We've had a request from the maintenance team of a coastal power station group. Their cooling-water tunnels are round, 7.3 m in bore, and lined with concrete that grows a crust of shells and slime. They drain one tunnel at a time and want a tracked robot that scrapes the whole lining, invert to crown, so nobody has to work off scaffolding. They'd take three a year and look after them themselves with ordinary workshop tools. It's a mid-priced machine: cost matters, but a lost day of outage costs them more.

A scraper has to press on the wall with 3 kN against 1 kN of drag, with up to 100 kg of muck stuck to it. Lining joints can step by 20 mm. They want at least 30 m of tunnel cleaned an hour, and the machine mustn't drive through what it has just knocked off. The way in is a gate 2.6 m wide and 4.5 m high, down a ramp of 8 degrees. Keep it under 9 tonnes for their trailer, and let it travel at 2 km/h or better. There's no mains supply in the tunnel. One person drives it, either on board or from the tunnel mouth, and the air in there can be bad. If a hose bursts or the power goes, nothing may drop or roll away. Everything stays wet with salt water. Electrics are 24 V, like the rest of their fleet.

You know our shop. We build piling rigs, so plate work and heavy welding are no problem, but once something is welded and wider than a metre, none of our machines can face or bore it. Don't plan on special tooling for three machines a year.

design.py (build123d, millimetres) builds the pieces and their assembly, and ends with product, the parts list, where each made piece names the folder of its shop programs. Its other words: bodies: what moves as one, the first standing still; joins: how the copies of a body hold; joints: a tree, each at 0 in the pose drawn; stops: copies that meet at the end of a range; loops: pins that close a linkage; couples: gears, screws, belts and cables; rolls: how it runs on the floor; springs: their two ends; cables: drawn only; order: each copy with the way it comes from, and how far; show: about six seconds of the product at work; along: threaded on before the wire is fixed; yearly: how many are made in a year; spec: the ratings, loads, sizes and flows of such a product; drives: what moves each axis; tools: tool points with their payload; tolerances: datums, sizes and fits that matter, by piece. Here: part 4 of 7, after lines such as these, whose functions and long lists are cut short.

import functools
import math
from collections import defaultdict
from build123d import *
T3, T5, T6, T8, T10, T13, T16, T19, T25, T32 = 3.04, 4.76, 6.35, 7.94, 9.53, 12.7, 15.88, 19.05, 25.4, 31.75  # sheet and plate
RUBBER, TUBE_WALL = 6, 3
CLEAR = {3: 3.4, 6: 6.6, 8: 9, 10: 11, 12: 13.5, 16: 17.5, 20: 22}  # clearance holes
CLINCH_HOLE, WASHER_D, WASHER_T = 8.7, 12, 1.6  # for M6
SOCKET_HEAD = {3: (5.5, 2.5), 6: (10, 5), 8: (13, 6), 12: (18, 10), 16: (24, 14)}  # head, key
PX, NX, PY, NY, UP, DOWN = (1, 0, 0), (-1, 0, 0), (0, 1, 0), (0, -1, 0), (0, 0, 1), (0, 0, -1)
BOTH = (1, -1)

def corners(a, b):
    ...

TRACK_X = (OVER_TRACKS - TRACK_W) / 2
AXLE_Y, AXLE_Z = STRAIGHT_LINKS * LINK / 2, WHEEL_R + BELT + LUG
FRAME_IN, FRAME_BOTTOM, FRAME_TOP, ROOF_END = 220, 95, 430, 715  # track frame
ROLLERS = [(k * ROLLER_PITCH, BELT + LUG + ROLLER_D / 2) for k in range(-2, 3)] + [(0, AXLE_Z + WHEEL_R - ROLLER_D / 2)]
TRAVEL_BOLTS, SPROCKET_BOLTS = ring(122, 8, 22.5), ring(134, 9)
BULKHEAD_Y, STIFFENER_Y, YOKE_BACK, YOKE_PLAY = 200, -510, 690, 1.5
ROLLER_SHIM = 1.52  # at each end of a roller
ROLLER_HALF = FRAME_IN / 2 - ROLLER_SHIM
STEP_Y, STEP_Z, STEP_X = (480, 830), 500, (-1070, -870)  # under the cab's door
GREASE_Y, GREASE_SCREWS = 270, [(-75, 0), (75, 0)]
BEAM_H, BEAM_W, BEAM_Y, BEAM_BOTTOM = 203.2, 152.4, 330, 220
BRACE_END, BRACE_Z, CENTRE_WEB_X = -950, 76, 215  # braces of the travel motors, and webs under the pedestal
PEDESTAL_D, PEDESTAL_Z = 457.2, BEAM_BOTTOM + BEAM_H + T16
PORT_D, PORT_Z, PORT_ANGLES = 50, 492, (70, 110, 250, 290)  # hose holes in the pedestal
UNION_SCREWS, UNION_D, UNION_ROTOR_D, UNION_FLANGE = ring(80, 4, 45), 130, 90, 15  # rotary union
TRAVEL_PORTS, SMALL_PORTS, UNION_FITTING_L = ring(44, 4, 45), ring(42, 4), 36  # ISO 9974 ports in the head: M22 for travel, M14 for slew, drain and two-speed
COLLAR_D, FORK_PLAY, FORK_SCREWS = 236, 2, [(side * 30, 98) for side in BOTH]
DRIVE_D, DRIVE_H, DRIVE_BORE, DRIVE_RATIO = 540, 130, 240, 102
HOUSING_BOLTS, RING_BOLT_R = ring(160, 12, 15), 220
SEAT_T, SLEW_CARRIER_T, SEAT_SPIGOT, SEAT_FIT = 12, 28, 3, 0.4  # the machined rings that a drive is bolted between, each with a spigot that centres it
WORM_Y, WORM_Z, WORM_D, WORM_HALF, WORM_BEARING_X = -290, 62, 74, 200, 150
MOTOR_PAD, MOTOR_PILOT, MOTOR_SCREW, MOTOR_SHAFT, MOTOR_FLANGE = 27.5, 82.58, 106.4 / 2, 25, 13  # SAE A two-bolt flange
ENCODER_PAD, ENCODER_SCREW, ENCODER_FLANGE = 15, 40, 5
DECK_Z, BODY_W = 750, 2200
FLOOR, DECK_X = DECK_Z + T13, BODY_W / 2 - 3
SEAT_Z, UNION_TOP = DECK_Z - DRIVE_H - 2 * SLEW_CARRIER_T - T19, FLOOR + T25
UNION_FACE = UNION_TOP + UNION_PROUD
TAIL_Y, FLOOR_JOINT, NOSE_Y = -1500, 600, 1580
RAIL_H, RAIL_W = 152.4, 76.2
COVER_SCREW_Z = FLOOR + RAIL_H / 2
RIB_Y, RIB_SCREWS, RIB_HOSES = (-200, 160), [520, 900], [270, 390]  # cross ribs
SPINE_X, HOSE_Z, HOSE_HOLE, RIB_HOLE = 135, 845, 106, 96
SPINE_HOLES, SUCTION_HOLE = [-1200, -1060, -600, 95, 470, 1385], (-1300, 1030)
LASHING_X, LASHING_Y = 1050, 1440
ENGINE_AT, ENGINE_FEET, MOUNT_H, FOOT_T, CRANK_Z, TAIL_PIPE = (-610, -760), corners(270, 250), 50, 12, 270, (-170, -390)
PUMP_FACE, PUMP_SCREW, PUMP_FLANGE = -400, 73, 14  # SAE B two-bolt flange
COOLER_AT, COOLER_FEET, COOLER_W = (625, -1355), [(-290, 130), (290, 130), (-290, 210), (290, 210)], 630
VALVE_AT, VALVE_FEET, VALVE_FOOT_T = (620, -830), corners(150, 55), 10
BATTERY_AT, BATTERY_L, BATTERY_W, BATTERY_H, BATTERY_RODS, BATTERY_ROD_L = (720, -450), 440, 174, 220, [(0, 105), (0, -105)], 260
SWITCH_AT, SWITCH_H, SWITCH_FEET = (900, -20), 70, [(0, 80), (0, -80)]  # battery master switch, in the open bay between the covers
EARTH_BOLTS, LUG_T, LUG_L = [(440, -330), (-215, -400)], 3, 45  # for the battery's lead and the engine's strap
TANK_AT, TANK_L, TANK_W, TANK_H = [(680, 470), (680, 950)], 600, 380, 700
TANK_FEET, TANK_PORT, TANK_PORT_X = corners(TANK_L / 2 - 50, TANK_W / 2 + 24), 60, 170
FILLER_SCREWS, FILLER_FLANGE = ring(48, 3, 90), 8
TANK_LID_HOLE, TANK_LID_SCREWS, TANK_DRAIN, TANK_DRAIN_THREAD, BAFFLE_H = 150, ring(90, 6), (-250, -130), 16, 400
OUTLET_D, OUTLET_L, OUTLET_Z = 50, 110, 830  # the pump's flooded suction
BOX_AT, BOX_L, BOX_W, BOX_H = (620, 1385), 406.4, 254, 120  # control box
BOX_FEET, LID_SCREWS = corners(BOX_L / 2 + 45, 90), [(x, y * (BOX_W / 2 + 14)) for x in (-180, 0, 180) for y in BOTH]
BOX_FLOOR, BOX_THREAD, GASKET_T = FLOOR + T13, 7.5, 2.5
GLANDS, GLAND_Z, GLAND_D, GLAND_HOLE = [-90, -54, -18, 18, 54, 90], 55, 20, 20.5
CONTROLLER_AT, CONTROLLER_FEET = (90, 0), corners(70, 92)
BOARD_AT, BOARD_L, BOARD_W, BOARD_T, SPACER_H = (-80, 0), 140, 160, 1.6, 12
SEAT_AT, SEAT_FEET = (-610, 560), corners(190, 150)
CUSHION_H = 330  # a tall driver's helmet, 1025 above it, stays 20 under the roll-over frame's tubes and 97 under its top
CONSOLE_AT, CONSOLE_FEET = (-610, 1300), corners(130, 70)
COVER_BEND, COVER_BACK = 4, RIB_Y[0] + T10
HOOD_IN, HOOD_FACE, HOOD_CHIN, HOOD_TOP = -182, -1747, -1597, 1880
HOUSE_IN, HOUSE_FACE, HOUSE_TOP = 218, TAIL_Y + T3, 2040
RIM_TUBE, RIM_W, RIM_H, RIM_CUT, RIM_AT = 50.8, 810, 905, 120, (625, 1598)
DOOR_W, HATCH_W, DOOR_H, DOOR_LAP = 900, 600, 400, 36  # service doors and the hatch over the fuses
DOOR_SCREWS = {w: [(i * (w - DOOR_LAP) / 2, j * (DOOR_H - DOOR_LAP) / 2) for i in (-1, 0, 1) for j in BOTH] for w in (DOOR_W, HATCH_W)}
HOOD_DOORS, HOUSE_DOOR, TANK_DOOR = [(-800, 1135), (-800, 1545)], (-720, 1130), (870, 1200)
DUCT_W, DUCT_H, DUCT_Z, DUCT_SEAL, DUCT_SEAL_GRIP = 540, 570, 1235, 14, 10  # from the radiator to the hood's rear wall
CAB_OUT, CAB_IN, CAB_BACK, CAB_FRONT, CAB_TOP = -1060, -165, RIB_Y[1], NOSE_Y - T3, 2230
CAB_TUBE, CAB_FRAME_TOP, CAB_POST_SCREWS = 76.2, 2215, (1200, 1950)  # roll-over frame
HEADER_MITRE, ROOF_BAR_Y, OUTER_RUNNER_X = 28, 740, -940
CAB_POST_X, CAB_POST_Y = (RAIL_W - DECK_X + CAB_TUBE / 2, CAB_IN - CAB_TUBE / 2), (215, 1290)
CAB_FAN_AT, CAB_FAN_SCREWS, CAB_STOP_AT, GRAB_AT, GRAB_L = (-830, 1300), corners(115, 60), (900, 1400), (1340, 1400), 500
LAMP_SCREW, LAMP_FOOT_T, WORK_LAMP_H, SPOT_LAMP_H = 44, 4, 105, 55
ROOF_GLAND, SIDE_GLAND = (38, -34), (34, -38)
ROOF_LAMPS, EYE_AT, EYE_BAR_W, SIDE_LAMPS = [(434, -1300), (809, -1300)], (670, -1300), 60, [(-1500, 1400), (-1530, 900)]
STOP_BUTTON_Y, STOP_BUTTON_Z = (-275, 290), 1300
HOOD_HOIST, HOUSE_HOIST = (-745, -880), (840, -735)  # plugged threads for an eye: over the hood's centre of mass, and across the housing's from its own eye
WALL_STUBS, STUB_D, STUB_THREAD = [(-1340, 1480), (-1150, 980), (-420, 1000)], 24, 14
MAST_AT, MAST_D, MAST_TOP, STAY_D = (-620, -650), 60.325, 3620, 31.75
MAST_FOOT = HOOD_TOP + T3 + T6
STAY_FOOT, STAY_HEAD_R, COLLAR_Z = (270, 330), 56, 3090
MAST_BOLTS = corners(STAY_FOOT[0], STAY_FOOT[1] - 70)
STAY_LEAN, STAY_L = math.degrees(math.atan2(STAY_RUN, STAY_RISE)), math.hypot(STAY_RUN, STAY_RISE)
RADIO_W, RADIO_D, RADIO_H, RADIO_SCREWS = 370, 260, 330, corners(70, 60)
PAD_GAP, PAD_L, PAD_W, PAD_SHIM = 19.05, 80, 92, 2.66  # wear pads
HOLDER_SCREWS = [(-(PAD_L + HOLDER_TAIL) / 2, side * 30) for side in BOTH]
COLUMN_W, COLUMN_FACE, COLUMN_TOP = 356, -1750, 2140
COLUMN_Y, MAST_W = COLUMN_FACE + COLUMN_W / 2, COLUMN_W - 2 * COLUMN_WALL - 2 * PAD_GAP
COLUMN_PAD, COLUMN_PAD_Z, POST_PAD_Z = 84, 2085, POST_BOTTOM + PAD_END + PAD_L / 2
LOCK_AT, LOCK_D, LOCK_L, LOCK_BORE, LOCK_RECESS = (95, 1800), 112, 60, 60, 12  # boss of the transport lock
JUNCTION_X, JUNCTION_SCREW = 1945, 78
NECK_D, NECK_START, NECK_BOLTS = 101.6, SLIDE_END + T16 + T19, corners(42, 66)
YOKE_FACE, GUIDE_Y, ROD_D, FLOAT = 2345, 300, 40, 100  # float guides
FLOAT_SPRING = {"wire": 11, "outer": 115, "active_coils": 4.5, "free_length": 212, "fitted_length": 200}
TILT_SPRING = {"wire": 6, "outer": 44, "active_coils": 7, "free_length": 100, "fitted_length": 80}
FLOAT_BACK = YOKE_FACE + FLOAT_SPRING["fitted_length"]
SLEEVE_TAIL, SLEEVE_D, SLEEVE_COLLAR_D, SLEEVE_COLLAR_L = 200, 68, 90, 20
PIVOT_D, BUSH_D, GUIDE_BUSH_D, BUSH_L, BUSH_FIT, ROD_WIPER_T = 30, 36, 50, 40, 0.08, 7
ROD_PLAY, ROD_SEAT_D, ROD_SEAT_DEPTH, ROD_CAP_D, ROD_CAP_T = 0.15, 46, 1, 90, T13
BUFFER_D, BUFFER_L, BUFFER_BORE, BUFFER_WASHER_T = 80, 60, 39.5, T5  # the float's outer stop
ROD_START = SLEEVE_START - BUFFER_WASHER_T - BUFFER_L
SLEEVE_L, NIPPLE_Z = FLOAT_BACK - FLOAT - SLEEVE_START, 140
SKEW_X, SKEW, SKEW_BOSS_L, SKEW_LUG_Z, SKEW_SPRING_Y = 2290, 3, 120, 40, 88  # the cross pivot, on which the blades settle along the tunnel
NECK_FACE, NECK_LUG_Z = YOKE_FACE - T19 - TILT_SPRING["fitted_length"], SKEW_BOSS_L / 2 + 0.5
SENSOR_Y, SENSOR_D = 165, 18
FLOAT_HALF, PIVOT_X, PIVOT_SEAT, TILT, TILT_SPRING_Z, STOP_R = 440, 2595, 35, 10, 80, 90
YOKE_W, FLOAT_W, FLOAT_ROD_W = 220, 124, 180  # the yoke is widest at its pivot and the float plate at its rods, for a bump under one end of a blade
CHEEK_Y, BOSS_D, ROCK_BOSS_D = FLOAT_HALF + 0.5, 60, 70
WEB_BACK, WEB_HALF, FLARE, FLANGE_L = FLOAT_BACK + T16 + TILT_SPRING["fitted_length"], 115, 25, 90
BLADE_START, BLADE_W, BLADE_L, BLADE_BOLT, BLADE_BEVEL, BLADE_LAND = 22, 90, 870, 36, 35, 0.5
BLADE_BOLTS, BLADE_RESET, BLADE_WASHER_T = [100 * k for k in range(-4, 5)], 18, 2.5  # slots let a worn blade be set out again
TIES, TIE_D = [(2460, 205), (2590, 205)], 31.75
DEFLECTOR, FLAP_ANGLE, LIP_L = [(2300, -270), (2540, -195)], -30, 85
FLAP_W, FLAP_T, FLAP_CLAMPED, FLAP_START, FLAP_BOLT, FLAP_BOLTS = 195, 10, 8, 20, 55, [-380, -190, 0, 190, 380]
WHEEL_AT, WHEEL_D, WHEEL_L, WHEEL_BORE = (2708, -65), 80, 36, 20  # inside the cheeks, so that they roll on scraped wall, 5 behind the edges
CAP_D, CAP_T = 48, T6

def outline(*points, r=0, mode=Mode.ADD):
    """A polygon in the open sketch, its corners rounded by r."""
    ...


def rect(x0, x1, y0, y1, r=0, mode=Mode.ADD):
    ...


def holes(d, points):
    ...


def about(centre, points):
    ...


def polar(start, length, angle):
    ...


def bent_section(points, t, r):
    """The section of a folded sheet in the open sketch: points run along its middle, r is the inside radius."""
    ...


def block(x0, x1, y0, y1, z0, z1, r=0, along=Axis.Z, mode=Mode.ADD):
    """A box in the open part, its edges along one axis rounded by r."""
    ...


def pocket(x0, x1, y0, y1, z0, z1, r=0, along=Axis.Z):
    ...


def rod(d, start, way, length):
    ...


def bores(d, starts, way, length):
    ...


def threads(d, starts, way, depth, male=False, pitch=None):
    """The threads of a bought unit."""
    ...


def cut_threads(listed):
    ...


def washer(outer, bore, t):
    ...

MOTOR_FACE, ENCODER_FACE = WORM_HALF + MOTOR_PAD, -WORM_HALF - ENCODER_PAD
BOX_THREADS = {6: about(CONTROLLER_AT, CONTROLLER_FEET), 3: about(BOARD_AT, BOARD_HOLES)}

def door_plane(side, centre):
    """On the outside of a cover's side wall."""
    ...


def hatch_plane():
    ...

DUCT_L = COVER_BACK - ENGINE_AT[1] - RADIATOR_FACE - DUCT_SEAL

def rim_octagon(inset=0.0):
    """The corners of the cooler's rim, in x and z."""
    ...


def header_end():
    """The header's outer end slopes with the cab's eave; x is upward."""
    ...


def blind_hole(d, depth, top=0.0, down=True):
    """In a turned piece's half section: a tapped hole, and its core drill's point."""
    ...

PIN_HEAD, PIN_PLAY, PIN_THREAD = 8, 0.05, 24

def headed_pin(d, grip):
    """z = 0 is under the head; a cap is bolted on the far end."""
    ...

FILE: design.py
def make_head_camera():
    """With the junction box for the head's sensor."""
    with BuildPart() as part:
        block(-JUNCTION_SCREW - 10, JUNCTION_SCREW + 10, -25, 25, 0, LAMP_FOOT_T, 8)
        block(-62, 62, -42, 42, 0, 40, 10)
        rod(64, (-55, 0, 60), PX, 120)
        bores(CLEAR[6], [(side * JUNCTION_SCREW, 0, 0) for side in BOTH], UP, LAMP_FOOT_T)
    return part.part

# ================================================================ scraper head
def make_neck():
    with BuildPart() as part:
        with BuildSketch(Plane.YZ):
            Circle(NECK_D / 2)
            holes(NECK_D - 2 * T6, [(0, 0)])
        extrude(amount=NECK_FACE - T16 - NECK_START)
    return part.part


SPIGOT_HOLE = 16
SKEW_SPRINGS = [(side * SKEW_SPRING_Y, 0) for side in BOTH]


def make_neck_plate():
    with BuildPart() as part:
        with BuildSketch(Plane.YZ):
            half = [(62, -NECK_LUG_Z - T16 - 6), (SKEW_SPRING_Y + 26, -26), (SKEW_SPRING_Y + 26, 26), (62, NECK_LUG_Z + T16 + 6)]
            outline(*half, *[(-y, z) for y, z in half[::-1]], r=10)
            holes(SPIGOT_HOLE, SKEW_SPRINGS)
        extrude(amount=-T16)
    return part.part


def make_neck_lug():
    """The two flanks of its end are the cross pivot's stops; the origin is on the pin."""
    skew, back = math.radians(SKEW), NECK_FACE - SKEW_X
    flank = [((YOKE_FACE - T19 - SKEW_X - y * math.sin(skew)) / math.cos(skew), y) for y in (25, 58)]
    with BuildPart() as part:
        with BuildSketch():
            half = [*flank, (back, flank[1][1])]
            outline(*half, *[(x, -y) for x, y in half[::-1]])
            holes(PIVOT_D, [(0, 0)])
        extrude(amount=T16 / 2, both=True)
    return part.part


def make_yoke_lug():
    """A fork round the boss; the origin is on the pin."""
    yoke = YOKE_FACE - T19 - SKEW_X
    with BuildPart() as part:
        with BuildSketch():
            outline((yoke, -58), (yoke, 58), (-16, 44), (-16, -44))
            holes(BOSS_D + 0.4, [(0, 0)])
        extrude(amount=T16 / 2, both=True)
    return part.part


def make_skew_boss():
    r, bore, half = BOSS_D / 2, BUSH_D / 2, SKEW_BOSS_L / 2
    with BuildPart() as part:
        with BuildSketch(Plane.XZ):
            outline((bore, -half), (r - 1, -half), (r, 1 - half), (r, half - 1), (r - 1, half), (bore, half))
        revolve(axis=Axis.Z)
        bores(6, [(0, 0, 0)], PY, r)  # grease nipple
    return part.part


def make_skew_pin():
    return headed_pin(PIVOT_D, 2 * (NECK_LUG_Z + T16))


def make_yoke():
    with BuildPart() as part:
        with BuildSketch(Plane.YZ):
            half = [(NECK_D / 2 + 20, -YOKE_W / 2), (GUIDE_Y + 62, -58), (GUIDE_Y + 62, 58), (NECK_D / 2 + 20, YOKE_W / 2)]
            outline(*half, *[(-y, z) for y, z in half[::-1]], r=40)
            holes(SLEEVE_D + 0.4, [(side * GUIDE_Y, 0) for side in BOTH])
            holes(SPIGOT_HOLE, SKEW_SPRINGS)
            holes(SENSOR_D, [(SENSOR_Y, 0)])
        extrude(amount=-T19)
    return part.part


def make_guide_sleeve():
    """Its collar pilots the spring and its nose stops the float; z = 0 is its tail. The seats for bushes and wipers are bored after welding, the second clocked to the first."""
    r, collar, seat, deep, face = SLEEVE_D / 2, SLEEVE_COLLAR_D / 2, GUIDE_BUSH_D / 2, BUSH_L + ROD_WIPER_T, SLEEVE_TAIL + T19
    with BuildPart() as part:
        with BuildSketch(Plane.XZ):
            outline((seat, 0), (r - 1, 0), (r, 1), (r, face), (collar, face), (collar, face + SLEEVE_COLLAR_L - 3), (collar - 3, face + SLEEVE_COLLAR_L), (r, face + SLEEVE_COLLAR_L),
                    (r, SLEEVE_L - 1), (r - 1, SLEEVE_L), (seat, SLEEVE_L), (seat, SLEEVE_L - deep), (seat - 3, SLEEVE_L - deep), (seat - 3, deep), (seat, deep))
        revolve(axis=Axis.Z)
        bores(6, [(0, 0, NIPPLE_Z)], PX, r)  # grease nipple
    return part.part


def bush(outside, inside):
    """Its bore closes by as much as it is pressed in."""
    r, bore = (outside + BUSH_FIT) / 2, (inside + BUSH_FIT) / 2
    with BuildPart() as part:
        with BuildSketch(Plane.XZ):
            outline((bore, 0), (r - 0.5, 0), (r, 0.5), (r, BUSH_L - 0.5), (r - 0.5, BUSH_L), (bore, BUSH_L))
        revolve(axis=Axis.Z)
    return part.part


def make_bush():
    return bush(BUSH_D, PIVOT_D)


def make_guide_bush():
    return bush(GUIDE_BUSH_D, ROD_D)


def make_rod_wiper():
    """z = 0 lies on the bush."""
    r, lip = GUIDE_BUSH_D / 2 + 0.1, ROD_D / 2 - 0.3
    with BuildPart() as part:
        with BuildSketch(Plane.XZ):
            outline((lip + 1.5, 0), (r, 0), (r, ROD_WIPER_T), (lip, ROD_WIPER_T), (lip, ROD_WIPER_T - 1.5))
        revolve(axis=Axis.Z)
    return part.part


NIPPLE_THREADS = threads(6, [(0, 0, 0)], DOWN, 5.5, male=True)


def make_grease_nipple():
    """DIN 71412 A, M6."""
    with BuildPart() as part:
        with BuildSketch():
            RegularPolygon(3.5, 6, major_radius=False)
        extrude(amount=3)
        with BuildSketch(Plane.XZ):
            outline((0, 3), (2.4, 3), (2.4, 6), (3.25, 7.5), (2, 10), (0, 10))
        revolve(axis=Axis.Z)
        cut_threads(NIPPLE_THREADS)
    return part.part


def make_rod_cap():
    return washer(ROD_CAP_D, CLEAR[12], ROD_CAP_T)


def make_float_buffer():
    """Grips the rod's tail, and catches the head when its blades drop off a crust and the springs throw it out."""
    return washer(BUFFER_D, BUFFER_BORE, BUFFER_L)


def make_buffer_washer():
    """Bonded on the buffer, clear of the rod; it lands on the sleeve's tail."""
    return washer(ROD_CAP_D, ROD_D + 2, BUFFER_WASHER_T)


ROD_THREAD = 34


def make_guide_rod():
    """Its front end is bolted to a faced seat through a wide hole, and so lines itself up with its sleeve. A stalled swing bends it with 160 MPa."""
    length, r = FLOAT_BACK + ROD_SEAT_DEPTH - ROD_START, (ROD_D - ROD_PLAY) / 2
    with BuildPart() as part:
        with BuildSketch(Plane.XZ):
            outline((0, 0), (r - 1, 0), (r, 1), (r, length - 1), (r - 1, length), (0, length))
            blind_hole(12, PIN_THREAD, 0, down=False)
            blind_hole(20, ROD_THREAD, length)
        revolve(axis=Axis.Z)
    return part.part


def coil(wire, outer, fitted_length, **_):
    with BuildPart() as part:
        with BuildSketch():
            Circle(outer / 2)
            holes(outer - 2 * wire, [(0, 0)])
        extrude(amount=fitted_length)
    return part.part


def make_float_spring():
    return coil(**FLOAT_SPRING)


def make_tilt_spring():
    return coil(**TILT_SPRING)


SENSOR_THREADS = threads(SENSOR_D, [(0, 0, 0)], DOWN, 45, male=True, pitch=1)


def make_float_sensor():
    with BuildPart() as part:
        with BuildSketch():
            RegularPolygon(12, 6, major_radius=False)
        extrude(amount=5)
        rod(16, (0, 0, 5), UP, 12)
        cut_threads(SENSOR_THREADS)
    return part.part


def make_float_plate():
    with BuildPart() as part:
        with BuildSketch(Plane.YZ):
            taper = [(2 * GUIDE_Y - FLOAT_HALF, FLOAT_W / 2), (GUIDE_Y - ROD_D, FLOAT_ROD_W / 2), (GUIDE_Y + ROD_D, FLOAT_ROD_W / 2), (FLOAT_HALF, FLOAT_W / 2)]
            half = [*taper, *[(y, -z) for y, z in taper[::-1]]]
            outline(*half, *[(-y, z) for y, z in half[::-1]])
            RectangleRounded(90, 2 * TILT_SPRING_Z + 60, 25)
            holes(CLEAR[20], [(side * GUIDE_Y, 0) for side in BOTH])
            holes(SPIGOT_HOLE, [(0, side * TILT_SPRING_Z) for side in BOTH])
        extrude(amount=T16)
        bores(ROD_SEAT_D, [(0, side * GUIDE_Y, 0) for side in BOTH], PX, ROD_SEAT_DEPTH)  # faced after welding
    return part.part


def make_spring_spigot():
    r, stub = TILT_SPRING["outer"] / 2 - TILT_SPRING["wire"] - 1.5, SPIGOT_HOLE / 2 - 0.2
    with BuildPart() as part:
        with BuildSketch(Plane.XZ):
            outline((0, -7), (stub - 0.5, -7), (stub, -6.5), (stub, 0), (r, 0), (r, 11), (r - 3, 14), (0, 14))
        revolve(axis=Axis.Z)
    return part.part


def make_pivot_lug():
    back, toe = FLOAT_BACK + T16, -STOP_R - 20
    with BuildPart() as part:
        with BuildSketch(Plane.XZ):
            outline((back, -FLOAT_W / 2), (PIVOT_X - 12, toe), (PIVOT_X + 18, toe), (PIVOT_X + 30, -30), (PIVOT_X + 30, 20), (PIVOT_X + 10, 45), (back, FLOAT_W / 2))
            holes(PIVOT_SEAT, [(PIVOT_X, 0)])
            holes(16, [(PIVOT_X, -STOP_R)])
        extrude(amount=T25 / 2, both=True)
    return part.part


def make_pivot_pin():
    """Its shoulder is drawn against the lug; z = 0 is the shoulder. A stalled telescope on one blade end bends it with 200 MPa."""
    r, seat, under, end = (ROD_D - ROD_PLAY) / 2, PIVOT_SEAT / 2 - 0.025, BUSH_L + 1, 0.5 - T25
    with BuildPart() as part:
        with BuildSketch(Plane.XZ):
            outline((0, end), (seat - 1, end), (seat, end + 1), (seat, 0), (r, 0), (r, under), (28, under), (28, under + 5), (27, under + 6), (0, under + 6))
            blind_hole(12, PIN_THREAD, end, down=False)
        revolve(axis=Axis.Z)
    return part.part


def make_pivot_boss():
    with BuildPart() as part:
        with BuildSketch(Plane.XZ):
            r, bore = ROCK_BOSS_D / 2, GUIDE_BUSH_D / 2
            outline((bore, 0), (r - 2, 0), (r - 2, T10), (r, T10), (r, BUSH_L - 2), (r - 2, BUSH_L), (bore, BUSH_L))
        revolve(axis=Axis.Z)
    return part.part


def make_head_cheek():
    """End plate of the rocking frame, with a fin behind each blade."""
    with BuildPart() as part:
        with BuildSketch(Plane.XZ):
            outline((2425, 238), (2620, 238), (2650, 175), (2745, 185), (2678, 75), (2678, -5), (2738, -60), (2738, -165), (2625, -175), (2635, -235), (2612, -255),
                    (2535, -215), (2290, -292), (2272, -250), (2425, -130), r=8)
            outline((2460, 170), (2600, 170), (2600, 70), (2460, 70), r=15, mode=Mode.SUBTRACT)
            outline((2460, 40), (2535, 40), (2535, -90), (2460, -90), r=15, mode=Mode.SUBTRACT)
            outline((2450, -125), (2590, -125), (2590, -150), (2380, -220), r=8, mode=Mode.SUBTRACT)
            holes(ROCK_BOSS_D - 3.6, [(PIVOT_X, 0)])
            holes(CLEAR[12], [WHEEL_AT])
            stop = Edge.make_three_point_arc(*[polar((PIVOT_X, 0), STOP_R, -90 + k * (TILT - math.degrees(0.5 / STOP_R))) for k in (-1, 0, 1)])
            SlotArc(stop, SOCKET_HEAD[16][0] + 1, mode=Mode.SUBTRACT)  # for the stop screw's head
        extrude(amount=T10 / 2, both=True)
    return part.part


def blade_plane(side):
    """On the inner face of a flange: x runs toward the wall from the web, z points off the face."""
    flare = math.radians(FLARE)
    return Plane((WEB_BACK + T8, 0, side * WEB_HALF), x_dir=(math.cos(flare), 0, side * math.sin(flare)), z_dir=(math.sin(flare), 0, -side * math.cos(flare)))


def make_blade_carrier():
    bend = WEB_HALF + T8 / 2 * math.tan(math.radians(45 - FLARE / 2))
    tip = blade_plane(1).from_local_coords((FLANGE_L, 0, -T8 / 2))
    with BuildPart() as part:
        with BuildSketch(Plane.XZ):
            bent_section([(tip.X, tip.Z), (WEB_BACK + T8 / 2, bend), (WEB_BACK + T8 / 2, -bend), (tip.X, -tip.Z)], T8, 10)
        extrude(amount=CHEEK_Y, both=True)
        for side in BOTH:
            plane = blade_plane(side)
            bores(CLEAR[12], [plane.from_local_coords((BLADE_START + BLADE_BOLT, y)) for y in BLADE_BOLTS], -plane.z_dir, T8)
            for y0, y1 in ((50, 215), (245, 410)):
                pocket(WEB_BACK - 1, WEB_BACK + T8 + 1, side * y0, side * y1, -55, 55, 25, Axis.X)
        bores(SPIGOT_HOLE, [(WEB_BACK, 0, side * TILT_SPRING_Z) for side in BOTH], PX, T8)
    return part.part


def make_blade():
    bevel = (T6 - BLADE_LAND) / math.tan(math.radians(BLADE_BEVEL))
    with BuildPart() as part:
        with BuildSketch(Plane.XZ):
            outline((0, 0), (BLADE_W, 0), (BLADE_W, BLADE_LAND), (BLADE_W - bevel, T6), (0, T6))
        extrude(amount=BLADE_L / 2, both=True)
        with BuildSketch(), Locations(*[(BLADE_BOLT - BLADE_RESET / 2, y) for y in BLADE_BOLTS]):
            SlotCenterToCenter(BLADE_RESET, CLEAR[12])
        extrude(amount=T6, mode=Mode.SUBTRACT)
    return part.part


def make_blade_washer():
    """ISO 7089 M12."""
    return washer(24, 13, BLADE_WASHER_T)


def make_head_tie():
    with BuildPart() as part:
        with BuildSketch(Plane.XZ):
            Circle(TIE_D / 2)
            holes(TIE_D - 2 * TUBE_WALL, [(0, 0)])
        extrude(amount=CHEEK_Y, both=True)
    return part.part


def flap_plane():
    """On the underside of the deflector's lip: x runs toward the wall from the bend, z points off the face."""
    angle = math.radians(FLAP_ANGLE)
    return Plane((DEFLECTOR[1][0], 0, DEFLECTOR[1][1]), x_dir=(math.cos(angle), 0, math.sin(angle)), z_dir=(math.sin(angle), 0, -math.cos(angle))).offset(T5 / 2)


def make_deflector():
    with BuildPart() as part:
        with BuildSketch(Plane.XZ):
            bent_section([*DEFLECTOR, polar(DEFLECTOR[1], LIP_L, FLAP_ANGLE)], T5, 6)
        extrude(amount=CHEEK_Y, both=True)
        bores(CLEAR[8], [flap_plane().from_local_coords((FLAP_BOLT, y)) for y in FLAP_BOLTS], -flap_plane().z_dir, T5)
    return part.part


def make_flap():
    """Rubber wiper under the blades, which turns the debris down. Its tip runs 15 off the wall, and if growth folds it back it ends 30 short of the blade's edge."""
    with BuildPart() as part:
        with BuildSketch():
            rect(FLAP_START, FLAP_START + FLAP_W, -BLADE_L / 2, BLADE_L / 2, 4)
            holes(CLEAR[8] + 1, [(FLAP_BOLT, y) for y in FLAP_BOLTS])
        extrude(amount=FLAP_T)
    return part.part


def make_flap_bar():
    with BuildPart() as part:
        with BuildSketch():
            rect(FLAP_BOLT - 20, FLAP_BOLT + 20, 10 - BLADE_L / 2, BLADE_L / 2 - 10, 5)
            holes(CLEAR[8], [(FLAP_BOLT, y) for y in FLAP_BOLTS])
        extrude(amount=T5)
    return part.part


def make_guide_wheel():
    with BuildPart() as part:
        rod(WHEEL_D, (0, 0, 0), UP, WHEEL_L)
        fillet(part.edges().filter_by(GeomType.CIRCLE), 6)
        bores(WHEEL_BORE + 0.05, [(0, 0, 0)], UP, WHEEL_L)
    return part.part


def make_wheel_sleeve():
    return washer(WHEEL_BORE - 0.04, 12.5, WHEEL_L + 1)


# ================================================================ assembly, in the order of the shop floor
PLACES, BODIES = defaultdict(list), defaultdict(list)
JOINS, JOINTS, LOOPS, COUPLES, STOPS, SPRINGS, DRIVES = [], [], [], [], [], [], []
HERE = Location()


class Bench:
    """Collects the steps that build one group. Places and directions are given in its frame."""

    def __init__(self, name, body, frame=HERE):
        self.name, self.body, self.frame, self.steps = name, body, frame, []

    def point(self, p):
        return [round(v, 3) for v in (self.frame * Pos(*p)).position]

    def way(self, direction):
        return [round(v, 6) + 0.0 for v in ((self.frame * Pos(*direction)).position - self.frame.position).normalized()]

    def at(self, place, body=None):
        """The same bench, seen from another frame."""
        view = Bench(self.name, body or self.body, self.frame * place)
        view.steps = self.steps
        return view

    def copy(self, piece, place=HERE, body=None):
        PLACES[piece].append(self.frame * place)
        name = f"{piece}-{len(PLACES[piece])}"
        BODIES[body or self.body].append(name)
        return name

    def step(self, names, way=None, travel=0):
        self.steps.append({"put": list(names), **({"from": self.way(way), "travel": travel} if way else {})})
        return names

    def then(self, *moves):
        """The last step's way out goes on round these corners."""
        last = self.steps[-1]
        first = Vector(last.pop("from")) * last.pop("travel")
        last["path"] = [[round(v, 3) for v in move] for move in (first, *[Vector(self.way(m)) * Vector(m).length for m in moves])]

    def put(self, piece, place=HERE, way=None, travel=0, body=None, **joins):
        """One copy; joins are given as weld=[copies], press=[copies] and so on."""
        name, = self.step([self.copy(piece, place, body)], way, travel)
        JOINS.extend([name, other, kind] for kind, others in joins.items() for other in others)
        return name

    def screws(self, piece, points, way, travel=60, **joins):
        """Screws, nuts or grommets whose heads face that way, and which come from there."""
        names = self.step([self.copy(piece, facing(p, way)) for p in points], way, travel)
        JOINS.extend([name, other, kind] for name in names for kind, others in joins.items() for other in others)
        return names

    def take(self, group, way, travel):
        self.steps.append({"group": group.name, "steps": group.steps})
        self.step([f"@{group.name}"], way, travel)

    def joint(self, name, kind, on, at, axis, **more):
        JOINTS.append({"name": name, "type": kind, "on": on, "moves": name, "at": self.point(at), "axis": self.way(axis), **more})


def facing(point, way, x=None):
    """A place at the point whose z faces that way."""
    return Plane(Vector(point), x_dir=x, z_dir=way).location if x else Plane(Vector(point), z_dir=way).location


def level(points, z):
    return [(x, y, z) for x, y in points]


def bolt_through(bench, points, sheet, screw="Screw M6x16"):
    """A unit's foot on z = 0 is held to sheet that is too thin to tap."""
    bench.screws(screw, level(points, LAMP_FOOT_T), UP, 25)
    bench.screws("Lock nut M6", level(points, -sheet), DOWN, 20)


def fit_lamp(bench, kind, place, sheet=None):
    lamp, feet = bench.at(place), [(side * LAMP_SCREW, 0) for side in BOTH]
    lamp.step([lamp.copy(f"{kind} lamp"), lamp.copy(f"{kind} lamp lens")], UP, 100)
    if sheet:
        bolt_through(lamp, feet, sheet)
    else:
        lamp.screws("Screw M6x10", level(feet, LAMP_FOOT_T), UP, 20)


def fit_glands(bench, points, way, wall):
    bench.screws("Gland", points, way, 20)
    bench.screws("Gland nut", [Vector(p) - Vector(way) * wall for p in points], -Vector(way), 15)


def fit_pin(bench, piece, head, way, grip, body=None):
    """A headed pin from that way, and its cap from the other."""
    back, end = -Vector(way), Vector(head) - Vector(way) * (grip + 0.3)
    bench.put(piece, facing(head, way), way, grip + 20)
    bench.put("Pin cap", facing(end, back), back, 20)
    bench.screws("Bolt M12x25", [end + back * CAP_T], back, 30)


def weld_pad_pockets(bench, faces, walls):
    """On the outside of a sliding box. Each face is a plane whose x runs toward the mouth."""
    for face, wall in zip(faces, walls):
        bench.at(face.location).put("Pad pocket", HERE, UP, 20, weld=[wall])


def fit_tail_pads(bench, faces):
    """Laid into their pockets in grease; the outer box then keeps them in."""
    for face in faces:
        pad = bench.at(face.location)
        pad.put("Pad shim", HERE, UP, 20)
        pad.put("Wear pad", Pos(0, 0, PAD_SHIM), UP, 20)


def fit_mouth_pads(bench, faces, wall, bolt):
    """Slid into the mouth of an outer box in their holders, which are bolted from without."""
    for face in faces:
        pad = bench.at(face.location)
        holder = Bench(f"mouth pad {len(PLACES['Pad holder']) + 1}", pad.body, pad.frame * Pos(0, 0, -wall))
        holder.put("Pad holder", Pos(0, 0, -T13))
        holder.put("Pad shim", Pos(0, 0, -PAD_SHIM), DOWN, 30)
        holder.put("Wear pad", Pos(0, 0, -PAD_SHIM - T16), DOWN, 30)
        pad.take(holder, PX, 150)
        pad.screws(bolt, level(HOLDER_SCREWS, 0), UP, 30)


def column_faces(width, z):
    """Where the eight pads of a square box on the column's axis lie."""
    turns = [Pos(0, COLUMN_Y, z) * Rot(0, 0, turn) for turn in (0, 90, 180, 270)]
    return [Plane(turn * facing((side * COLUMN_PAD, -width / 2, 0), NY, UP)) for turn in turns for side in BOTH]


def slewing_drive(name, frame, fixed, ring_place):
    """The drive with its motor and encoder, built aside. Its ring belongs to the body of that name."""
    unit, worm = Bench(f"{name} drive", fixed, frame), f"{name} worm"
    axis = Pos(0, WORM_Y, WORM_Z)
    parts = unit.step([unit.copy("Drive housing"), unit.copy("Drive ring", ring_place, name), unit.copy("Drive worm", axis, worm), unit.copy("Drive balls"), unit.copy("Drive seal"),
                       *[unit.copy("Worm bearing", axis * facing((side * WORM_BEARING_X, 0, 0), (side, 0, 0))) for side in BOTH]])
    unit.put("Encoder magnet", axis * facing((ENCODER_FACE + 2, 0, 0), PX), NX, 30, worm, glue=[parts[2]])
    unit.put("Encoder", axis * Pos(ENCODER_FACE, 0, 0), NX, 40)
    unit.screws("Screw M6x16", [(ENCODER_FACE - ENCODER_FLANGE, WORM_Y + side * ENCODER_SCREW, WORM_Z) for side in BOTH], NX, 20)
    flange = axis * Pos(MOTOR_FACE, 0, 0)
    motor = unit.step([unit.copy("Orbit motor", flange), unit.copy("Orbit motor shaft", flange, worm)], PX, 80)
    unit.screws("Screw M12x30", [(MOTOR_FACE + MOTOR_FLANGE, WORM_Y + side * MOTOR_SCREW, WORM_Z) for side in BOTH], PX, 30)
    unit.joint(worm, "hinge", fixed, (0, WORM_Y, WORM_Z), PX)
    COUPLES.append({"follows": worm, "drive": name, "ratio": DRIVE_RATIO, "between": [parts[2], parts[1]], "unit": True})
    # 200 cm3 at 14 and 17 MPa gives 370 and 450 N m, and the worm passes 40% of it; its brake is the self-locking worm and a counterbalance valve
    DRIVES.append({"joint": name, "by": motor, "rated": 15000, "peak": 18000, "speed": 9, "brake": True})
    return unit


def ram(bench, kind, place, moving, out, way, travel):
    """A cylinder as it is bought, its rod so far out."""
    slid = place * Pos(out, 0, 0)
    return bench.step([bench.copy(f"{kind} barrel", place), bench.copy(f"{kind} gland", place),
                       bench.copy(f"{kind} piston", slid, moving), bench.copy(f"{kind} rod", slid, moving)], way, travel)


def build_undercarriage(shop):
    beams = [shop.put("Cross beam", Pos(0, BEAM_Y, BEAM_BOTTOM + BEAM_H / 2))]
    centre = shop.put("Centre plate", Pos(0, 0, BEAM_BOTTOM + BEAM_H), UP, 100, weld=beams)
    beams.append(shop.put("Cross beam", Pos(0, -BEAM_Y, BEAM_BOTTOM + BEAM_H / 2), NY, 300, weld=[centre]))
    for side in BOTH:
        shop.put("Centre web", Pos(side * CENTRE_WEB_X, 0, BEAM_BOTTOM + BEAM_H / 2), DOWN, 220, weld=[centre, *beams])
    pedestal = shop.put("Pedestal", Pos(0, 0, PEDESTAL_Z), UP, 100, weld=[centre])
    seat = shop.put("Slew seat", Pos(0, 0, SEAT_Z), UP, 100, weld=[pedestal])
    wall = (FRAME_IN + T16) / 2
    for side in BOTH:
        frame, out = shop.at(Pos(side * TRACK_X, 0, 0)), (side, 0, 0)
        inner = frame.put("Track frame inner", Pos(-side * wall, 0, 0), out, 100, weld=beams)
        for k in BOTH:
            frame.put("Motor brace", Pos(-side * (FRAME_IN / 2 + T16), 0, AXLE_Z + k * BRACE_Z) * Rot(0, 90 + 90 * side, 0), NY, 700, weld=[inner, beams[1]])
        bulkheads = [frame.put("Track bulkhead", Pos(0, y, 0), out, 100, weld=[inner]) for y in (BULKHEAD_Y, STIFFENER_Y)]
        roof = frame.put("Track frame roof", Pos(0, 0, FRAME_TOP - T10), out, 300, weld=[inner, *bulkheads])
        outer = frame.put("Track frame outer", Pos(side * wall, 0, 0), out, 100, weld=[roof, *bulkheads])
    brackets = [shop.put("Step bracket", Pos(0, y, 0), NX, 100, weld=[outer]) for y in STEP_Y]
    shop.put("Step tread", Pos(sum(STEP_X) / 2, sum(STEP_Y) / 2, STEP_Z), UP, 50, weld=brackets)
    for angle in PORT_ANGLES:
        way = (*polar((0, 0), 1, angle), 0)
        shop.put("Hose bush", facing((*polar((0, 0), PEDESTAL_D / 2 - 1.5 * T13, angle), PORT_Z), way), way, 40, press=[pedestal])
    shop.put("Chassis carrier", Pos(0, 0, SEAT_Z + T19), UP, 100, glue=[seat])
    drive = slewing_drive("slew", Pos(0, 0, SEAT_Z + T19 + SLEW_CARRIER_T) * Rot(0, 0, 180), "chassis", Rot(0, 0, 15))
    shop.take(drive, UP, 200)
    shop.screws("Bolt M16x70", level(HOUSING_BOLTS, SEAT_Z), DOWN, 80)
    for side, name in ((1, "right"), (-1, "left")):
        frame, out, back = shop.at(Pos(side * TRACK_X, 0, 0)), (side, 0, 0), (-side, 0, 0)
        face = FRAME_IN / 2 + T16
        idler = frame.step([frame.copy("Idler wheel", facing((0, AXLE_Y, AXLE_Z), PX), f"{name} idler"), frame.copy("Idler yoke", Pos(0, AXLE_Y, AXLE_Z)),
                            frame.copy("Track tensioner", facing((0, BULKHEAD_Y, AXLE_Z), PY, PX))], PY, 1000)
        frame.joint(f"{name} idler", "hinge", "chassis", (0, AXLE_Y, AXLE_Z), PX)
        frame.put("Grease cover", Pos(side * (face + T5 / 2), GREASE_Y, AXLE_Z), out, 50)
        frame.screws("Bolt M10x16", [(side * (face + T5), *p) for p in about((GREASE_Y, AXLE_Z), GREASE_SCREWS)], out)
        for k, (y, z) in enumerate(ROLLERS, 1):
            roller, place = f"{name} roller {k}", facing((0, y, z), PX)
            frame.step([frame.copy("Roller shaft", place), frame.copy("Roller shell", place, roller)], UP if z > AXLE_Z else DOWN, 150)
            turn, way = (Rot(180, 0, 0), UP) if z > AXLE_Z else (HERE, DOWN)
            frame.step([frame.copy("Roller shim", Pos(end * (ROLLER_HALF + ROLLER_SHIM / 2), y, z) * turn) for end in BOTH], way, 80)
            frame.joint(roller, "hinge", "chassis", (0, y, z), PX)
        for end in BOTH:
            frame.screws("Bolt M16x40", [(end * face, y, z) for y, z in ROLLERS], (end, 0, 0), 45)
        hub, sprocket = frame.at(Pos(0, -AXLE_Y, AXLE_Z) * Rot(0, 90 * side, 0)), f"{name} sprocket"
        motor = hub.step([hub.copy("Travel motor"), hub.copy("Travel hub", HERE, sprocket)], UP, 450)
        hub.screws("Bolt M16x40", level(TRAVEL_BOLTS, -face), DOWN, 230)
        wheel = hub.put("Sprocket", HERE, UP, 200, sprocket)
        hub.at(HERE, sprocket).screws("Screw M16x40", level(SPROCKET_BOLTS, 0), UP)
        frame.joint(sprocket, "hinge", "chassis", (0, -AXLE_Y, AXLE_Z), PX)
        track = frame.copy("Track", Pos(0, 0, AXLE_Z))
        frame.steps.append({"put": [track], "in_place": "wound"})  # it is endless, and levered round its wheels while the tensioner is slack
        COUPLES.append({"follows": f"{name} idler", "drive": sprocket, "between": [idler[0], wheel], "belt": track})
        DRIVES.append({"joint": sprocket, "by": motor, "rated": 5400, "peak": 6700, "speed": 150, "brake": True})


def weld_cab_frame(deck, floors, rail):
    """Two hoops, tied along the top and across the seat; the cab's shell is lowered over them."""
    top, hoops = CAB_FRAME_TOP - CAB_TUBE / 2, []
    for y, floor in zip(CAB_POST_Y, floors[::2]):
        posts = [deck.put("Cab outer post", Pos(CAB_POST_X[0], y, FLOOR), UP, 200, weld=[floor, rail]), deck.put("Cab inner post", Pos(CAB_POST_X[1], y, FLOOR), UP, 200, weld=[floor])]
        place = facing((CAB_POST_X[0] - CAB_TUBE / 2, y, top), PX, UP)
        header = deck.put("Cab header", place, UP, 100, weld=posts)
        deck.put("Cab header cap", place * header_end().location, NX, 50, weld=[header])
        hoops.append([header, posts[1]])
    runners = [deck.put("Cab runner", facing((x, CAB_POST_Y[0] + CAB_TUBE / 2, top), PY, PX), UP, 100, weld=ends) for x, ends in zip((OUTER_RUNNER_X, CAB_POST_X[1]), zip(*hoops))]
    deck.put("Cab roof bar", facing((OUTER_RUNNER_X + CAB_TUBE / 2, ROOF_BAR_Y, top), PX, PY), UP, 100, weld=runners)


def build_deck_frame():
    deck = Bench("deck frame", "slew")
    floors = [deck.put("Middle floor", Pos(0, 0, DECK_Z))]
    floors += [deck.put(piece, Pos(0, 0, DECK_Z), way, 100, weld=floors[:1]) for piece, way in (("Tail floor", NY), ("Nose floor", PY))]
    deck.put("Union collar", Pos(0, 0, FLOOR), UP, 50, weld=floors[:1])
    column = deck.at(Pos(0, COLUMN_Y, 0))
    wall = Pos(0, -COLUMN_W / 2, 0)
    back = column.put("Column back", Rot(0, 0, 180) * wall, UP, 100, weld=[floors[1]])
    sides = [column.put("Column side", Rot(0, 0, 90 * side) * wall, (side, 0, 0), 100, weld=[floors[1], back]) for side in BOTH]
    front = column.put("Column front", wall, NY, 100, weld=[floors[1], *sides])
    for turn, plate, way in ((0, back, PY), (180, front, NY)):
        column.put("Column lip", Pos(0, 0, COLUMN_TOP) * Rot(0, 0, turn), way, 50, weld=[plate])
    deck.put("Lock boss", facing((LOCK_AT[0], COLUMN_FACE, LOCK_AT[1]), NY, PX), NY, 50, weld=[front])
    webs = [deck.put("Spine web", Pos(side * (SPINE_X + T16 / 2), 0, 0), PY, 100, weld=[*floors, back]) for side in BOTH]
    rails, ribs = [], {}
    for side, web, piece in zip(BOTH, webs, ("Right rail", "Left rail")):
        rails.append(deck.put(piece, Pos(side * (DECK_X - RAIL_W / 2), 0, COVER_SCREW_Z), UP, 200, weld=floors))
        for y in RIB_Y:
            ribs[side, y] = deck.put("Deck rib", Pos(0, y + T10 / 2, 0) * Rot(0, 0, 90 - 90 * side), UP, 400, weld=[floors[0], web, rails[-1]])
        deck.put("Lashing eye", Pos(side * LASHING_X, -LASHING_Y, DECK_Z), DOWN, 50, weld=[floors[1]])
        deck.put("Lashing eye", Pos(side * LASHING_X, LASHING_Y, DECK_Z), DOWN, 50, weld=[floors[2]])
    for side, web, piece in zip(BOTH, webs, ("Cooler stub", "Hood stub")):
        deck.screws(piece, [(side * (SPINE_X + T16), *p) for p in WALL_STUBS], (side, 0, 0), 30, weld=[web])
    weld_cab_frame(deck, floors, rails[1])
    deck.put("Battery tray", Pos(*BATTERY_AT, FLOOR), UP, 300, weld=floors[:1])
    tail = deck.put("Tail rail", Pos(0, TAIL_Y + RAIL_W / 2, COVER_SCREW_Z), NY, 300, weld=[floors[1], sides[0]])
    deck.put("Rail cap", Pos(DECK_X - T5, TAIL_Y + RAIL_W / 2, COVER_SCREW_Z), PX, 50, weld=[tail])
    deck.put("Nose plate", Pos(0, NOSE_Y, 0), PY, 100, weld=[floors[2], *webs, *rails])
    for side, web in zip(BOTH, webs):
        deck.screws("Spine grommet", [(side * (SPINE_X + T16), y, HOSE_Z) for y in SPINE_HOLES if side > 0 or y < CAB_BACK], (side, 0, 0), 25, snap=[web])
    deck.screws("Spine grommet", [(-SPINE_X - T16, *SUCTION_HOLE)], NX, 25, snap=[webs[1]])
    deck.screws("Spine plug", [(-SPINE_X - T16, SPINE_HOLES[4], HOSE_Z)], NX, 25, snap=[webs[1]])
    deck.screws("Cable seal", [(-SPINE_X - T16, SPINE_HOLES[5], HOSE_Z)], NX, 25, snap=[webs[1]])
    for (side, y), rib in ribs.items():  # the cab's holes are plugged
        deck.screws("Rib plug" if (side, y) == (-1, CAB_BACK) else "Rib grommet", [(side * x, y + T10, HOSE_Z) for x in RIB_HOSES], PY, 25, snap=[rib])
    deck.screws("Spine grommet", [(0, COLUMN_FACE + COLUMN_W, HOSE_Z)], PY, 25, snap=[back])
    deck.put("Deck carrier", facing((0, 0, DECK_Z), DOWN, PX) * Rot(0, 0, 15), DOWN, 50, glue=floors[:1])
    return deck, front, tail, webs[1]


def fit_union(shop):
    """From below, with the deck on."""
    deck, union = shop.at(HERE, "slew"), Pos(0, 0, SEAT_Z)
    _, rotor = shop.step([shop.copy("Union body", union), deck.copy("Union rotor", union)], DOWN, 400)
    shop.screws("Screw M12x30", level(UNION_SCREWS, SEAT_Z - UNION_FLANGE), DOWN, 150)
    deck.put("Union seal", Pos(0, 0, UNION_TOP), UP, 400, press=[rotor])
    deck.put("Fork block", Pos(0, 0, UNION_TOP), UP, 400)
    deck.put("Union fork", Pos(0, 0, UNION_TOP + T13), UP, 400)
    deck.screws("Bolt M10x40", level(FORK_SCREWS, UNION_TOP + T13 + T10), UP, 50)
    deck.screws("Travel fitting", level(TRAVEL_PORTS, UNION_FACE), UP, 30)
    deck.screws("Small fitting", level(SMALL_PORTS, UNION_FACE), UP, 30)


def fit_unit(deck, pieces, at, feet, thickness=VALVE_FOOT_T, z=FLOOR, travel=500):
    """A unit that stands on the floor, held by four screws."""
    deck.step([deck.copy(piece, Pos(*at, z)) for piece in pieces], UP, travel)
    deck.screws("Bolt M10x20", level(about(at, feet), z + thickness), UP, 25)

def build_tank(name, at):
    tank, oil, top = Bench(name, "slew", Pos(*at, FLOOR)), name == "oil tank", TANK_H + 2 * T6
    base = tank.put("Tank base")
    walls = [tank.put("Tank wall", Pos(0, 0, T6), UP, 50, weld=[base])]
    baffle = tank.put("Tank baffle", Pos(0, 0, T6), UP, 50, weld=[base, *walls])
    walls.append(tank.put("Tank outlet wall" if oil else "Tank wall", Pos(0, 0, T6) * Rot(0, 0, 180), (-1, 1, 0), 100, weld=[base, baffle, *walls]))
    tank.put("Tank top", Pos(0, 0, top - T6), UP, 50, weld=walls)
    if oil:
        tank.put("Suction valve", facing((-TANK_L / 2, 0, OUTLET_Z - FLOOR), NX, NY), NX, 50, weld=walls[1:])
    tank.screws("Drain plug", [(*TANK_DRAIN, 0)], DOWN, 20)
    tank.put("Tank lid", Pos(0, 0, top), UP, 20)
    tank.screws("Screw M6x16", level(TANK_LID_SCREWS, top + FILLER_FLANGE), UP, 20)
    for side, piece in zip(BOTH, ("Tank filter", "Filler")[::1 if oil else -1]):  # the oil comes back beyond the baffle
        port = tank.at(Pos(side * TANK_PORT_X, 0, top))
        port.put(piece, HERE, UP, TANK_H)
        port.screws("Screw M6x16", level(FILLER_SCREWS, FILLER_FLANGE), UP, 20)
    return tank


def build_control_box():
    box = Bench("control box", "slew", Pos(*BOX_AT, FLOOR))
    base = box.put("Control box base")
    wall = box.put("Control box wall", Pos(0, 0, T13), UP, 50, weld=[base])
    top = T13 + BOX_H + T6
    box.put("Control box rim", Pos(0, 0, top - T6), UP, 50, weld=[wall])
    fit_glands(box, [(-BOX_L / 2, y, T13 + GLAND_Z) for y in GLANDS], NX, T5)
    box.put("Controller", Pos(*CONTROLLER_AT, T13), UP, 150)
    box.screws("Screw M6x10", level(BOX_THREADS[6], T13 + LAMP_FOOT_T), UP, 150)
    box.screws("Board spacer", level(BOX_THREADS[3], T13), UP, 150)
    box.put("Driver board", Pos(*BOARD_AT, T13 + SPACER_H), UP, 150)
    box.screws("Screw M3x6", level(BOX_THREADS[3], T13 + SPACER_H + BOARD_T), UP, 150)
    box.put("Control box gasket", Pos(0, 0, top - (GASKET_T - WASHER_T) / 2), UP, 20)  # squeezed by 36% between rim and lid
    box.screws("Washer", level(LID_SCREWS, top), UP, 20)
    box.put("Control box lid", Pos(0, 0, top + WASHER_T), UP, 20)
    box.screws("Screw M6x12", level(LID_SCREWS, top + WASHER_T + T3), UP, 20)
    return box


def fit_machinery(deck):
    engine = deck.at(Pos(*ENGINE_AT, FLOOR))
    engine.screws("Engine mount", level(ENGINE_FEET, 0), UP, 200)
    pack = Bench("power pack", "slew", engine.frame)
    crank = Pos(0, PUMP_FACE, CRANK_Z)
    pack.step([pack.copy("Engine"), pack.copy("Flywheel", crank, "crankshaft")])
    pack.step([pack.copy("Pump", crank), pack.copy("Pump shaft", crank, "crankshaft")], NY, 50)
    pack.joint("crankshaft", "hinge", "slew", (0, PUMP_FACE + 100, CRANK_Z), PY)  # 2200 rpm: 95 l/min
    pack.screws("Screw M12x30", [(side * PUMP_SCREW, PUMP_FACE - PUMP_FLANGE, CRANK_Z) for side in BOTH], NY, 35)
    deck.take(pack, UP, 900)
    engine.screws("Bolt M12x25", level(ENGINE_FEET, MOUNT_H + FOOT_T), UP, 30)
    fit_unit(deck, ["Cooler frame", "Cooler core"], COOLER_AT, COOLER_FEET)
    fit_unit(deck, ["Valve bank"], VALVE_AT, VALVE_FEET)
    battery = deck.at(Pos(*BATTERY_AT, FLOOR))
    battery.screws("Battery rod", level(BATTERY_RODS, BATTERY_ROD_L - 23), UP, 40)
    battery.screws("Lock nut M8", level(BATTERY_RODS, -T13), DOWN, 30)
    battery.put("Battery", HERE, UP, 300)
    battery.put("Battery bar", Pos(0, 0, BATTERY_H), UP, 50)
    battery.screws("Lock nut M8", level(BATTERY_RODS, BATTERY_H + T6), UP, 30)
    deck.put("Master switch", Pos(*SWITCH_AT, FLOOR), UP, 300)
    deck.screws("Screw M6x16", level(about(SWITCH_AT, SWITCH_FEET), FLOOR + LAMP_FOOT_T), UP, 25)
    deck.step([deck.copy("Cable lug", Pos(*at, FLOOR)) for at in EARTH_BOLTS], UP, 300)
    deck.screws("Bolt M10x16", level(EARTH_BOLTS, FLOOR + LUG_T), UP, 25)
    for name, at in zip(("oil tank", "fuel tank"), TANK_AT):
        deck.take(build_tank(name, at), UP, 800)
        deck.screws("Bolt M10x20", level(about(at, TANK_FEET), FLOOR + T6), UP, 25)
    deck.take(build_control_box(), UP, 800)
    deck.screws("Bolt M10x25", level(about(BOX_AT, BOX_FEET), BOX_FLOOR), UP, 30)
    deck.put("Seat", Pos(*SEAT_AT, FLOOR), UP, RAIL_H + 20)
    deck.then((-800, 0, 0))
    deck.screws("Bolt M10x20", level(about(SEAT_AT, SEAT_FEET), FLOOR + VALVE_FOOT_T), UP, CUSHION_H)
    deck.then((0, 1300, 0))
    deck.put("Console", Pos(*CONSOLE_AT, FLOOR), UP, 320)
    deck.then((0, 800, 0))
    deck.screws("Bolt M10x20", level(about(CONSOLE_AT, CONSOLE_FEET), FLOOR + VALVE_FOOT_T), UP, 25)


def fit_service_door(cover, wall, plane, piece="Service door", width=DOOR_W):
    door = cover.at(plane.location)
    door.screws("Clinch nut", level(DOOR_SCREWS[width], -T3), DOWN, 15, press=[wall])
    door.put(piece, HERE, UP, 30)
    door.screws("Screw M6x10", level(DOOR_SCREWS[width], T3), UP, 20)


def fit_stop_button(cover, point, way, *moves):
    button = cover.at(facing(point, way))
    button.put("Stop button", HERE, UP, 60)
    if moves:
        cover.then(*moves)
    button.screws("Panel nut", [(0, 0, -T3)], DOWN, 50)


def build_mast():
    mast = Bench("mast", "slew", Pos(*MAST_AT, 0))
    base = mast.put("Mast base", Pos(0, 0, MAST_FOOT - T6))
    pole = mast.put("Mast pole", Pos(0, 0, MAST_FOOT), UP, 50, weld=[base])
    collar = mast.put("Mast collar", Pos(0, 0, COLLAR_Z), UP, 600, weld=[pole])
    for x, y in corners(*STAY_FOOT):
        foot = Pos(x, y, MAST_FOOT) * Rot(0, 0, math.degrees(math.atan2(y, x))) * Rot(0, -STAY_LEAN, 0)
        mast.put("Mast stay", foot, (x, y, 0), 150, weld=[base, collar])
    mast.put("Mast head", Pos(0, 0, MAST_TOP - T6), UP, 50, weld=[pole])
    mast.step([mast.copy(piece, Pos(0, 0, MAST_TOP)) for piece in ("Radio box", "Radio lid")], UP, 50)
    mast.screws("Bolt M8x16", level(RADIO_SCREWS, MAST_TOP - T6), DOWN, 25)
    return mast


def build_hood():
    hood = Bench("hood", "slew")
    shell = hood.put("Hood shell")
    rear = hood.put("Hood rear wall", HERE, PY, 50, weld=[shell])
    hood.put("Hoist bar", Pos(0, 0, HOOD_TOP), DOWN, 50, weld=[shell])
    duct = hood.at(facing((ENGINE_AT[0], COVER_BACK, DUCT_Z), NY, PX))
    walls = [duct.put("Duct wall", HERE, UP, 50, weld=[rear])]
    walls.append(duct.put("Duct wall", Rot(0, 0, 180), UP, 70, weld=[rear, *walls]))
    duct.put("Duct seal", Pos(0, 0, DUCT_L), UP, 30, clamp=walls)
    nose = hood.put("Hood nose", HERE, NY, 100, weld=[shell])
    hood.put("Hood corner", HERE, (-1, -1, 0), 50, weld=[shell, nose])
    for door in HOOD_DOORS:
        fit_service_door(hood, shell, door_plane(-1, door))
    for y, z in SIDE_LAMPS:
        fit_lamp(hood, "Spot", facing((-DECK_X - T3, y, z), NX, NY), T3)
    fit_glands(hood, [(-DECK_X, *p) for p in about(SIDE_GLAND, SIDE_LAMPS)], PX, T3)
    fit_glands(hood, [(*MAST_AT, HOOD_TOP)], DOWN, T3)
    fit_stop_button(hood, (-DECK_X - T3, STOP_BUTTON_Y[0], STOP_BUTTON_Z), NX)
    hood.screws("Bolt M20x45", [(*HOOD_HOIST, HOOD_TOP + T3)], UP, 60)
    hood.take(build_mast(), UP, 50)
    hood.screws("Bolt M8x20", level(about(MAST_AT, MAST_BOLTS), MAST_FOOT), UP, 25)
    hood.screws("Lock nut M8", level(about(MAST_AT, MAST_BOLTS), HOOD_TOP), DOWN, 25)
    return hood


def build_cooler_housing():
    house = Bench("cooler housing", "slew")
    shell = house.put("Cooler shell")
    rear = house.put("Cooler rear wall", HERE, PY, 50, weld=[shell])
    front = house.put("Cooler front", HERE, NY, 50, weld=[shell])
    house.put("Cooler corner", HERE, (1, -1, 0), 50, weld=[shell, front])
    house.put("Eye bar", Pos(EYE_AT[0], 0, HOUSE_TOP), DOWN, 50, weld=[shell, rear, front])
    middle = rim_octagon(RIM_TUBE / 2)
    for k, (a, b) in enumerate(zip(middle, middle[1:] + middle[:1])):
        place = Pos((a[0] + b[0]) / 2, TAIL_Y - RIM_TUBE / 2, (a[1] + b[1]) / 2) * Rot(90, 0, 0) * Rot(0, 0, 45 * (k + 1))
        house.put(("Rim corner", "Rim stile", "Rim corner", "Rim rail")[k % 4], place, NY, 80, weld=[front])
    fit_service_door(house, shell, door_plane(1, HOUSE_DOOR))
    for at in ROOF_LAMPS:
        fit_lamp(house, "Work", facing((*at, HOUSE_TOP + T3), UP, PY), T3)
    fit_glands(house, level(about(ROOF_GLAND, ROOF_LAMPS), HOUSE_TOP), DOWN, T3)
    house.put("Lifting eye", Pos(*EYE_AT, HOUSE_TOP + T3), UP, 50)
    house.screws("Bolt M20x45", [(*HOUSE_HOIST, HOUSE_TOP + T3)], UP, 60)
    return house


def build_tank_cover():
    cover = Bench("tank cover", "slew")
    shell = cover.put("Tank cover shell")
    rear = cover.put("Tank cover rear wall", HERE, NY, 50, weld=[shell])
    inner = cover.put("Tank cover inner wall", HERE, NX, 50, weld=[shell, rear])
    nose = cover.put("Tank cover nose", HERE, PY, 50, weld=[shell, inner])
    fit_service_door(cover, shell, door_plane(1, TANK_DOOR))
    fit_service_door(cover, nose, hatch_plane(), "Fuse hatch", HATCH_W)
    fit_stop_button(cover, (DECK_X + T3, STOP_BUTTON_Y[1], STOP_BUTTON_Z), PX)
    return cover


def build_cab():
    cab = Bench("cab", "slew")
    outer = cab.put("Cab outer wall")
    rear = cab.put("Cab rear wall", HERE, NY, 50, weld=[outer])
    inner = cab.put("Cab inner wall", HERE, PX, 50, weld=[rear])
    front = cab.put("Cab front", HERE, PY, 50, weld=[outer, inner])
    cab.put("Cab roof", HERE, UP, 80, weld=[outer, rear, inner, front])
    cab.put("Grab handle", facing((CAB_OUT - T3, *GRAB_AT), NX, UP), NX, 50, weld=[outer])
    return cab, outer, rear, inner, front
